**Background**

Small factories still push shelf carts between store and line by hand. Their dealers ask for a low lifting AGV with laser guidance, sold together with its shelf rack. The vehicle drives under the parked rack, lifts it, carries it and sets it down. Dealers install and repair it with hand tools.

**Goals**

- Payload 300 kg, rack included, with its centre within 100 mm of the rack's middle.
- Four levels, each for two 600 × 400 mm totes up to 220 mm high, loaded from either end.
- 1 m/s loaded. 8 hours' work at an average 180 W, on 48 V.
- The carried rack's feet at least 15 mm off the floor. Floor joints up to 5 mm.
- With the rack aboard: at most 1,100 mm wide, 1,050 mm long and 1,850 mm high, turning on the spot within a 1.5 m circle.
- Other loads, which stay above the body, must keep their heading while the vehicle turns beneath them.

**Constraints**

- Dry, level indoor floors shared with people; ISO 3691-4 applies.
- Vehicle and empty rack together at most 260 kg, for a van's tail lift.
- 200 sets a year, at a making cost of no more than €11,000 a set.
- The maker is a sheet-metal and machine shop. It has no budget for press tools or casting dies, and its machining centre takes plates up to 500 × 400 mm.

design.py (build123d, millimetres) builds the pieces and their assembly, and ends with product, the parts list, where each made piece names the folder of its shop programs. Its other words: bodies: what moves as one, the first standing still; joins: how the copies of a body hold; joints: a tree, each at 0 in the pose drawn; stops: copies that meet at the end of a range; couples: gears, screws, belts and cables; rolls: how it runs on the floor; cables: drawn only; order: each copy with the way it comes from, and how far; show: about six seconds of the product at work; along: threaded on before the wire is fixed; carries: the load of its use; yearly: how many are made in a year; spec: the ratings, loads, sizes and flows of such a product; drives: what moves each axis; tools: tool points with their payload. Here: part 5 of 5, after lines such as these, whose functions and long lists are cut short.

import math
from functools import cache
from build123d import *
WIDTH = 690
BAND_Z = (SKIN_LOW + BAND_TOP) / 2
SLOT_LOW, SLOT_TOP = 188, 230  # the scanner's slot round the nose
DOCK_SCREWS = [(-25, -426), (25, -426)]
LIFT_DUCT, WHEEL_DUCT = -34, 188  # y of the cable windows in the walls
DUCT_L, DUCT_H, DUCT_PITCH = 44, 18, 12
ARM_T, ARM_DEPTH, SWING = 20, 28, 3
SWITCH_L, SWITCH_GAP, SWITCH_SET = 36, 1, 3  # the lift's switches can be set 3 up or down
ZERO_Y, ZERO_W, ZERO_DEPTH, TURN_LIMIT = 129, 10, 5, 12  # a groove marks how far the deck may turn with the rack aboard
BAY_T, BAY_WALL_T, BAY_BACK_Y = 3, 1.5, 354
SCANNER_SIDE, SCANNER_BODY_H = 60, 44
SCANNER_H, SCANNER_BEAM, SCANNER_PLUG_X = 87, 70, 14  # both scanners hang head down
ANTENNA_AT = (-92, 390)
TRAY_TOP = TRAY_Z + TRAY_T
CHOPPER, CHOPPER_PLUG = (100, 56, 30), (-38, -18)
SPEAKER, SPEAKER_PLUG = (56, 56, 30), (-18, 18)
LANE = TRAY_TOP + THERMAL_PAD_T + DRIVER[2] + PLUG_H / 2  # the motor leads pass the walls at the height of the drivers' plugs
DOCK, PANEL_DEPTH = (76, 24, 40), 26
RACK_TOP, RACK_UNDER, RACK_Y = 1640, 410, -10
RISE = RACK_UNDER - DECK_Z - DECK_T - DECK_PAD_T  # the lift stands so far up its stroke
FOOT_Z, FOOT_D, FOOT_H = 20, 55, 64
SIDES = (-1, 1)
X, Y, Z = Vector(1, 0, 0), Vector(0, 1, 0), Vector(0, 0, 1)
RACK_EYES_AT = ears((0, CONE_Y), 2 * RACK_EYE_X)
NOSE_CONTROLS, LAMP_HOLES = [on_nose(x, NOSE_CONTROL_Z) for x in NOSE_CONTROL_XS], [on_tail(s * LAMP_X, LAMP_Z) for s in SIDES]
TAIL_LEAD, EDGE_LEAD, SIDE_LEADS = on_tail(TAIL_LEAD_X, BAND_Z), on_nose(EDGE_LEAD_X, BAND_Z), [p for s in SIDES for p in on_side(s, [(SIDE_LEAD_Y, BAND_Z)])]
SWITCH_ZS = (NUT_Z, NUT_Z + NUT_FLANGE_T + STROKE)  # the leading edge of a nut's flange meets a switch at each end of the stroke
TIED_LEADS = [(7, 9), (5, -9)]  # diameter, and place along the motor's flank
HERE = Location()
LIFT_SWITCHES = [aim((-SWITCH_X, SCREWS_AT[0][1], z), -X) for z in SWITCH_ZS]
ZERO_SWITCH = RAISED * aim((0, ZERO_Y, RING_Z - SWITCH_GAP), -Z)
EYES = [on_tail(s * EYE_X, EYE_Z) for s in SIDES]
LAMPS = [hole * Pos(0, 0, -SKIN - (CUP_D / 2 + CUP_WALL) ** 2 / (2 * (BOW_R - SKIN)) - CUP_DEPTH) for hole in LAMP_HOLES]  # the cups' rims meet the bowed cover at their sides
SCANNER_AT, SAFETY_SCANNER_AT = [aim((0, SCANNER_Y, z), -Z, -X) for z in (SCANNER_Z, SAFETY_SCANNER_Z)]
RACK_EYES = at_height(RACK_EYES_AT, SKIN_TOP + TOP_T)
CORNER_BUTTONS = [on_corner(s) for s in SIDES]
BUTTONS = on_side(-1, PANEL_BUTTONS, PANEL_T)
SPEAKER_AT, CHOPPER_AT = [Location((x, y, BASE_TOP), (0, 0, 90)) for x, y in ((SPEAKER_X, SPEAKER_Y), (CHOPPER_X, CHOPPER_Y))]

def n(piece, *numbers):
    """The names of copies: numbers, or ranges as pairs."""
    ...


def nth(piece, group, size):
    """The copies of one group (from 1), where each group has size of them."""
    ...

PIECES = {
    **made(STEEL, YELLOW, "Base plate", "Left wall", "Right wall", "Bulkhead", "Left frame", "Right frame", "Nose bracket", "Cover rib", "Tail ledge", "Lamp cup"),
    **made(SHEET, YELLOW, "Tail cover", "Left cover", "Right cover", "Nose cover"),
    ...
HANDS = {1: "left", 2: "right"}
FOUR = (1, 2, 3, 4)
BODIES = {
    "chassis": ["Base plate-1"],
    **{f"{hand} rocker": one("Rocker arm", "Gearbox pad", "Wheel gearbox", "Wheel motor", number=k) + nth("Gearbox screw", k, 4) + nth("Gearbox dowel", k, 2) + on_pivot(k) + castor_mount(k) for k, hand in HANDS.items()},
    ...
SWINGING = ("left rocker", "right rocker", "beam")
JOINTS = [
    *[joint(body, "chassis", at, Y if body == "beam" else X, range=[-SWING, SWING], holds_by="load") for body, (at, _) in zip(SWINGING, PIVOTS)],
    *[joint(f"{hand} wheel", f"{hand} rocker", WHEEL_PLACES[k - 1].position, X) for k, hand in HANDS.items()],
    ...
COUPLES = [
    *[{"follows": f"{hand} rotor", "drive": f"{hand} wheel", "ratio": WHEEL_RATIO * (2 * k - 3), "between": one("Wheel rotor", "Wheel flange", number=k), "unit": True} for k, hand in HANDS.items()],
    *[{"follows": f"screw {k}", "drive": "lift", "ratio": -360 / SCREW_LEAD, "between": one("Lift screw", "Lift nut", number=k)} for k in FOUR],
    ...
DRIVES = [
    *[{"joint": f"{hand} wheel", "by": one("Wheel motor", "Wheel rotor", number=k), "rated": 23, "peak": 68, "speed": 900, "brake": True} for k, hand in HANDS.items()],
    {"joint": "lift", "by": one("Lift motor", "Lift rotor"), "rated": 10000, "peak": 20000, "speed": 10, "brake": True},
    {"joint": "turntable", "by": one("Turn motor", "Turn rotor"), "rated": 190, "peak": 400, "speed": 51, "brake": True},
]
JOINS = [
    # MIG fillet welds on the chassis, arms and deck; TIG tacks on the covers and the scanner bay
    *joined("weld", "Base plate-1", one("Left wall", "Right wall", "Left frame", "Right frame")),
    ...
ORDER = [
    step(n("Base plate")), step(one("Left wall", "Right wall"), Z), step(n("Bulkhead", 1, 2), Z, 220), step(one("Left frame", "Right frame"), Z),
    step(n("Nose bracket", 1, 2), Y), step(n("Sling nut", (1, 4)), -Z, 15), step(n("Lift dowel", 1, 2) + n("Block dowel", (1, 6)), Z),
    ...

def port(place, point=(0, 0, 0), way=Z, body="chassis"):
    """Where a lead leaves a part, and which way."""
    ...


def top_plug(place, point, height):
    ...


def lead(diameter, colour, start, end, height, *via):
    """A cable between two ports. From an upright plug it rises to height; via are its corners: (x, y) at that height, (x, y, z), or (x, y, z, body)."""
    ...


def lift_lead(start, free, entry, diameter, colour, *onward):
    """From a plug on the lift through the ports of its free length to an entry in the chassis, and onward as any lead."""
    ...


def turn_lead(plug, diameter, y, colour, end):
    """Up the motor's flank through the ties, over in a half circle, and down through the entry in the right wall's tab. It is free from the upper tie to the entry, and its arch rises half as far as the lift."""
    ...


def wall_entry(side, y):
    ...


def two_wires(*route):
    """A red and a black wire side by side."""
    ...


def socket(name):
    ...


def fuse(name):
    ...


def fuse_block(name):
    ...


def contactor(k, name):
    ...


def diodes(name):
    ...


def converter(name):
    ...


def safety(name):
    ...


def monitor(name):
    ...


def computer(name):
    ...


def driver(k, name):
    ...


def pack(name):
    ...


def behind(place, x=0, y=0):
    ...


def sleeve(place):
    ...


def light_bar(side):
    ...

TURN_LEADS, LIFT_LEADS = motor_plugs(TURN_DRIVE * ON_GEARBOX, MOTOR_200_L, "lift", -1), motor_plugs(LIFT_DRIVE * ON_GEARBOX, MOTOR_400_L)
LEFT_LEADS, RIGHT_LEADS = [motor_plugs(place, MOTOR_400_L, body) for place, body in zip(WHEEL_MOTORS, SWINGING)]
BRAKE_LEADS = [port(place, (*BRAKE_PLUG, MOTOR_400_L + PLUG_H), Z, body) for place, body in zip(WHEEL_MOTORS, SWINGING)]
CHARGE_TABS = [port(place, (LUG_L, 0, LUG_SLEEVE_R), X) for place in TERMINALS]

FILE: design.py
SCANNER_PLUG, STOP_PLUG, FIELD_PLUG = [port(place, (x, -SCANNER_SIDE / 2 - 10, 28), -Y) for place, x in ((SCANNER_AT, 0), (SAFETY_SCANNER_AT, -SCANNER_PLUG_X), (SAFETY_SCANNER_AT, SCANNER_PLUG_X))]
SPEAKER_LEAD = top_plug(SPEAKER_AT, SPEAKER_PLUG, SPEAKER[2])
UNDER_LANE = TRAY_TOP + 10  # the right wheel's leads pass under the left wheel's

CABLES = [
    # 48 V; the leads that cross the vehicle run behind the pack or over the bulkhead, and leave it free to be lifted out
    lead(6, "red", pack("plus"), fuse("in"), 257),
    lead(6, "black", pack("minus"), fuse_block("minus"), 257),
    lead(6, "red", fuse("out"), contactor(1, "in"), 258),
    lead(6, "red", contactor(1, "out"), fuse_block("plus"), 271),
    lead(4.5, "red", CHARGE_TABS[1], diodes("dock"), 238, (144, -382, CHARGE_TABS[1][1].Z), (144, -382)),
    lead(4.5, "black", CHARGE_TABS[0], fuse_block("charge"), 286, (-122, -376, CHARGE_TABS[0][1].Z), (-122, -376), (150, -378), (192, -290)),
    lead(4.5, "red", diodes("charge"), contactor(2, "in"), 272, (230, -365)),
    lead(4.5, "red", contactor(2, "out"), fuse("charge"), 254),
    lead(3, "red", fuse("logic"), diodes("pack"), 232, (262, -302), (200, -302)),
    lead(3, "red", diodes("logic"), converter("plus"), 260, (150, -388), (-160, -388)),
    lead(3, "black", fuse_block("logic"), converter("minus"), 276, (170, -203), (-165, -203), (-170, -310)),
    lead(3, "red", behind(NOSE_CONTROLS[2], -3, 3), diodes("socket"), 276, (-80, 345, 172), (260, 280, 172), (322, 220, 172), (322, 140, 172), (322, 140), (322, -200), (230, -296)),
    lead(3, "black", behind(NOSE_CONTROLS[2], -3, -3), fuse_block("socket"), 245, (-80, 345, 166), (260, 280, 166), (328, 220, 166), (328, 134, 166), (328, 134), (328, -230)),
    *[lead(7, "grey", fuse_block(k), driver(k + 1, "supply"), 247 + 8 * k) for k in range(4)],
    lead(7, "grey", fuse_block("chopper"), top_plug(CHOPPER_AT, CHOPPER_PLUG, CHOPPER[2]), None, (249, -250, 248), (310, -215, 248), (310, 152, 248), (310, 152, 110), (303, 230, 110)),
    # Motors, brakes and encoders
    turn_lead(TURN_LEADS[0], *TIED_LEADS[0], "orange", driver(1, "motor")),
    turn_lead(TURN_LEADS[1], *TIED_LEADS[1], "green", driver(1, "encoder")),
    lead(7, "orange", LIFT_LEADS[0], driver(2, "motor"), None, (35, -9, LANE), *[(x, LIFT_DUCT - DUCT_PITCH, LANE) for x in (72, 150)], (175, -84, LANE)),
    lead(5, "green", LIFT_LEADS[1], driver(2, "encoder"), None, (35, 9, LANE), *[(x, LIFT_DUCT + DUCT_PITCH, LANE) for x in (72, 152)], (178, -60, LANE)),
    lead(7, "orange", RIGHT_LEADS[0], driver(3, "motor"), None, (206, 115, 125, "right rocker"), (160, 115, 140, "right rocker"), (160, 200, 140), (150, 200, UNDER_LANE), (150, 70, UNDER_LANE), (150, 4, LANE)),
    lead(5, "green", RIGHT_LEADS[1], driver(3, "encoder"), None, (224, 160, 125, "right rocker"), (256, 160, 140, "right rocker"), (256, 224, 150), (166, 224, 150), (166, 224, UNDER_LANE), (166, 80, UNDER_LANE), (166, 28, LANE)),
    lead(7, "orange", LEFT_LEADS[0], driver(4, "motor"), None, (-224, 115, 125, "left rocker"), (-182, 115, 148, "left rocker"),
         *[(x, WHEEL_DUCT - DUCT_PITCH, z) for x, z in ((-182, 148), (-182, LANE), (160, LANE))], (160, 92, LANE)),
    lead(5, "green", LEFT_LEADS[1], driver(4, "encoder"), None, (-206, 160, 125, "left rocker"), (-172, 160, 130, "left rocker"),
         *[(x, WHEEL_DUCT + DUCT_PITCH, z) for x, z in ((-172, 130), (-172, LANE), (172, LANE))], (172, 116, LANE)),
    lead(3, "orange", BRAKE_LEADS[0], behind(NOSE_CONTROLS[1], 3, -3), 159, (-170, 240, 115), (-146, 262), (-146, 380)),
    lead(3, "orange", BRAKE_LEADS[1], behind(NOSE_CONTROLS[1], -3, -3), 165, (170, 240, 115), (140, 290), (-110, 300), (-135, 380)),
    lead(3, "orange", behind(NOSE_CONTROLS[2], 3), behind(NOSE_CONTROLS[1], -3, 3), 162),
    lead(4, "purple", socket("drivers"), driver(1, "bus in"), 274, (-158, -197), (170, -197), (200, -182)),
    *[lead(4, "purple", driver(k, "bus out"), driver(k + 1, "bus in"), 238) for k in (1, 2, 3)],
    # Stop circuit
    lead(3, "yellow", behind(BUTTONS[0]), safety("panel stop"), 256, (-304, -76), (-304, -245)),
    lead(3, "yellow", behind(NOSE_CONTROLS[0]), safety("nose stop"), 268, (-300, 230, 170), (-322, 150, 170), (-322, 150), (-310, -200)),
    lead(3, "yellow", behind(CORNER_BUTTONS[1]), safety("tail stop"), 296, (200, -390), (-170, -390)),
    lead(3, "yellow", behind(CORNER_BUTTONS[0]), safety("reset"), 290),
    lead(3, "yellow", sleeve(EDGE_LEAD), safety("nose edge"), 266, (-72, 390, BAND_Z), (-72, 390, 150), (-72, 376, 174), (-146, 246, 174), (-146, 246), (-174, -230)),
    lead(3, "yellow", sleeve(TAIL_LEAD), safety("tail edge"), 258, (-158, -388, BAND_Z), (-158, -388, 230), (-240, -360)),
    lead(3, "yellow", sleeve(SIDE_LEADS[0]), safety("left edge"), 252, (-322, -200, BAND_Z), (-322, -200)),
    lead(3, "yellow", sleeve(SIDE_LEADS[1]), safety("right edge"), 304, (322, -200, BAND_Z), (322, -220), (290, -340), (190, -396), (-170, -396)),
    lead(4, "yellow", STOP_PLUG, safety("scanner"), 270, (14, 242, STOP_PLUG[1].Z), (14, 242), (-168, 190), (-168, -236)),
    lead(4, "yellow", FIELD_PLUG, monitor("fields"), 262, (-14, 242, FIELD_PLUG[1].Z), (-14, 242), (-200, 200)),
    *[lead(4, "green", driver(k, "encoder through"), monitor(axis), 254 + 5 * j, (290 - 8 * j, 170 + 5 * j), (-170, 170 + 5 * j)) for j, (k, axis) in enumerate(((4, "left wheel"), (3, "right wheel"), (1, "turntable")))],
    lift_lead(port(ZERO_SWITCH, (0, 0, SWITCH_L), Z, "lift"), [port(HERE, (-75, ZERO_Y, LANE - 10), -X)], wall_entry(-1, ZERO_Y), 3, "yellow", monitor("zero"), 252, (-172, ZERO_Y, LANE), (-172, ZERO_Y), (-200, 118)),
    lead(4, "yellow", monitor("relay"), safety("monitor"), 262, (-186, 90), (-186, -220)),
    lead(4, "yellow", behind(NOSE_CONTROLS[1], 3, 3), safety("release"), 254, (-170, 228, 174), (-170, 228), (-178, -230)),
    lead(3, "yellow", safety("coil"), contactor(1, "coil"), 254, (-165, -384), (170, -384)),
    lead(3, "yellow", safety("mirror"), contactor(1, "mirror"), 280, (-154, -392), (170, -392)),
    lead(4, "yellow", safety("drivers"), driver(1, "safety in"), 263, (-150, -197), (170, -197)),
    *[lead(4, "yellow", driver(k, "safety out"), driver(k + 1, "safety in"), 238) for k in (1, 2, 3)],
    lead(3, "yellow", safety("board"), socket("safety"), 250),
    # 24 V and signals
    lead(4, "grey", converter("out"), socket("supply"), 236, (-296, -305), (-296, -245)),
    lead(4, "grey", socket("computer"), computer("board"), 248),
    lead(3, "grey", socket("charge"), contactor(2, "coil"), 248, (-178, -185), (-178, -345), (-162, -392), (215, -388)),
    lead(3, "grey", pack("data"), socket("battery"), 240, (-166, -262, 257), (-170, -215)),
    lead(3, "grey", behind(BUTTONS[2]), pack("switch"), 284, (-318, 100), (-318, -240), (-290, -300), (-192, -302), (-144, -292, 257)),
    lead(3, "grey", socket("low"), port(LIFT_SWITCHES[0], (0, 0, SWITCH_L)), 240, (-178, -80), (-178, 216), (-165, 216, SWITCH_ZS[0])),
    lead(3, "grey", socket("high"), port(LIFT_SWITCHES[1], (0, 0, SWITCH_L)), SWITCH_ZS[1], (-163, -60)),
    lead(3, "grey", monitor("board"), socket("zero"), 256, (-194, 90), (-194, -100)),
    lead(3, "grey", behind(RACK_EYES[0]), socket("left rack"), 262, RACK_EYES_AT[0], (-276, -152)),
    lead(3, "grey", behind(RACK_EYES[1]), socket("right rack"), 271, RACK_EYES_AT[1], (280, 160), (-280, 160), (-298, -100)),
    lead(3, "grey", behind(EYES[0]), socket("left eye"), 274, (-250, -372), (-298, -300), (-298, -190)),
    lead(3, "grey", behind(EYES[1]), socket("right eye"), 276, (-20, -398, 264), (-150, -386, 264), (-212, -350), (-181, -215)),
    lead(3, "grey", behind(LAMPS[0]), socket("left lamp"), 262, (-208, -374), (-290, -330), (-290, -200)),
    lead(3, "grey", behind(LAMPS[1]), socket("right lamp"), 226, (208, -374), (170, -394), (-165, -394), (-170, -300)),
    lead(3, "grey", port(HERE, (0, DOCK_SCREWS[0][1] + DOCK[1] / 2, 110), Y), socket("dock"), 230, (0, -403), (-172, -400), (-172, -300)),
    lead(3, "grey", behind(BUTTONS[1]), socket("start"), 226),
    *two_wires(light_bar(-1), socket("left light"), 300, (-306, 200), (-302, -80)),
    *two_wires(light_bar(1), socket("right light"), 274, (240, 332, 250), (-150, 332, 250), (-180, 255), (-180, -50)),
    *two_wires(socket("speaker"), SPEAKER_LEAD, None, tuple(socket("speaker")[1] + 20 * Z), (-296, -90, 220), (-296, 120, 220), (-310, 150, 220), (-310, 150, 100), tuple(SPEAKER_LEAD[1] + 25 * Z)),
    lead(4, "blue", port(HERE, (24 - WIDTH / 2, -8, 246), X), computer("screen"), 246),
    lead(5, "blue", SCANNER_PLUG, computer("scanner"), SCANNER_PLUG[1].Z, (-158, 342.5), (-210, 190)),
    lead(3, "black", port(HERE, (ANTENNA_AT[0], ANTENNA_AT[1] - 24, SLOT_TOP + BAY_T + 4), -Y), computer("aerial"), 266, (-140, 350, 244), (-190, 225)),
]

product = {
    "name": "Low lifting AGV with laser guidance and its shelf rack",
    "yearly": 200,
    "pieces": PIECES,
    "bodies": BODIES,
    "joins": JOINS,
    "joints": JOINTS,
    "stops": [{"joint": body, "at": s * SWING, "between": [arm, pad]} for k, (body, arm) in enumerate(zip(SWINGING, n("Rocker arm", 1, 2) + n("Front beam")), 1) for s, pad in zip(SIDES, nth("Stop pad", k, 2))],
    "couples": COUPLES,
    "drives": DRIVES,
    "tools": [{"on": "Deck-1", "at": [0, 0, RACK_UNDER], "payload_kg": 300}],
    "rolls": {"along": [0, 1, 0], "wheels": [*[[f"{hand} wheel", f"Tread-{k}"] for k, hand in HANDS.items()], *[[f"castor wheels {k}", f"Castor wheels-{k}"] for k in FOUR]]},
    "cables": CABLES,
    "order": ORDER,
    "show": [
        {"move": {"roll": 800}, "seconds": 2},
        {"move": {"turntable": TURN_LIMIT}, "seconds": 0.5},
        {"move": {"turntable": -TURN_LIMIT}, "seconds": 0.8},
        {"move": {"turntable": 0}, "seconds": 0.5},
        {"move": {"lift": -FOOT_Z}, "seconds": 0.4},
        {"move": {"lift": -RISE, "rack": RISE - FOOT_Z}, "seconds": 0.8},
        {"move": {"lift": -FOOT_Z, "rack": 0}, "seconds": 0.8},
        {"move": {"lift": 0}, "seconds": 0.4},
    ],
    "carries": [{"on": [f"Shelf-{k}"], "newtons": 580} for k in FOUR],  # 300 kg with the rack
    "spec": {"size": [None, None, RACK_TOP], "grams": 220000, "volts": 48, "watts": 180, "run_hours": 8},
}
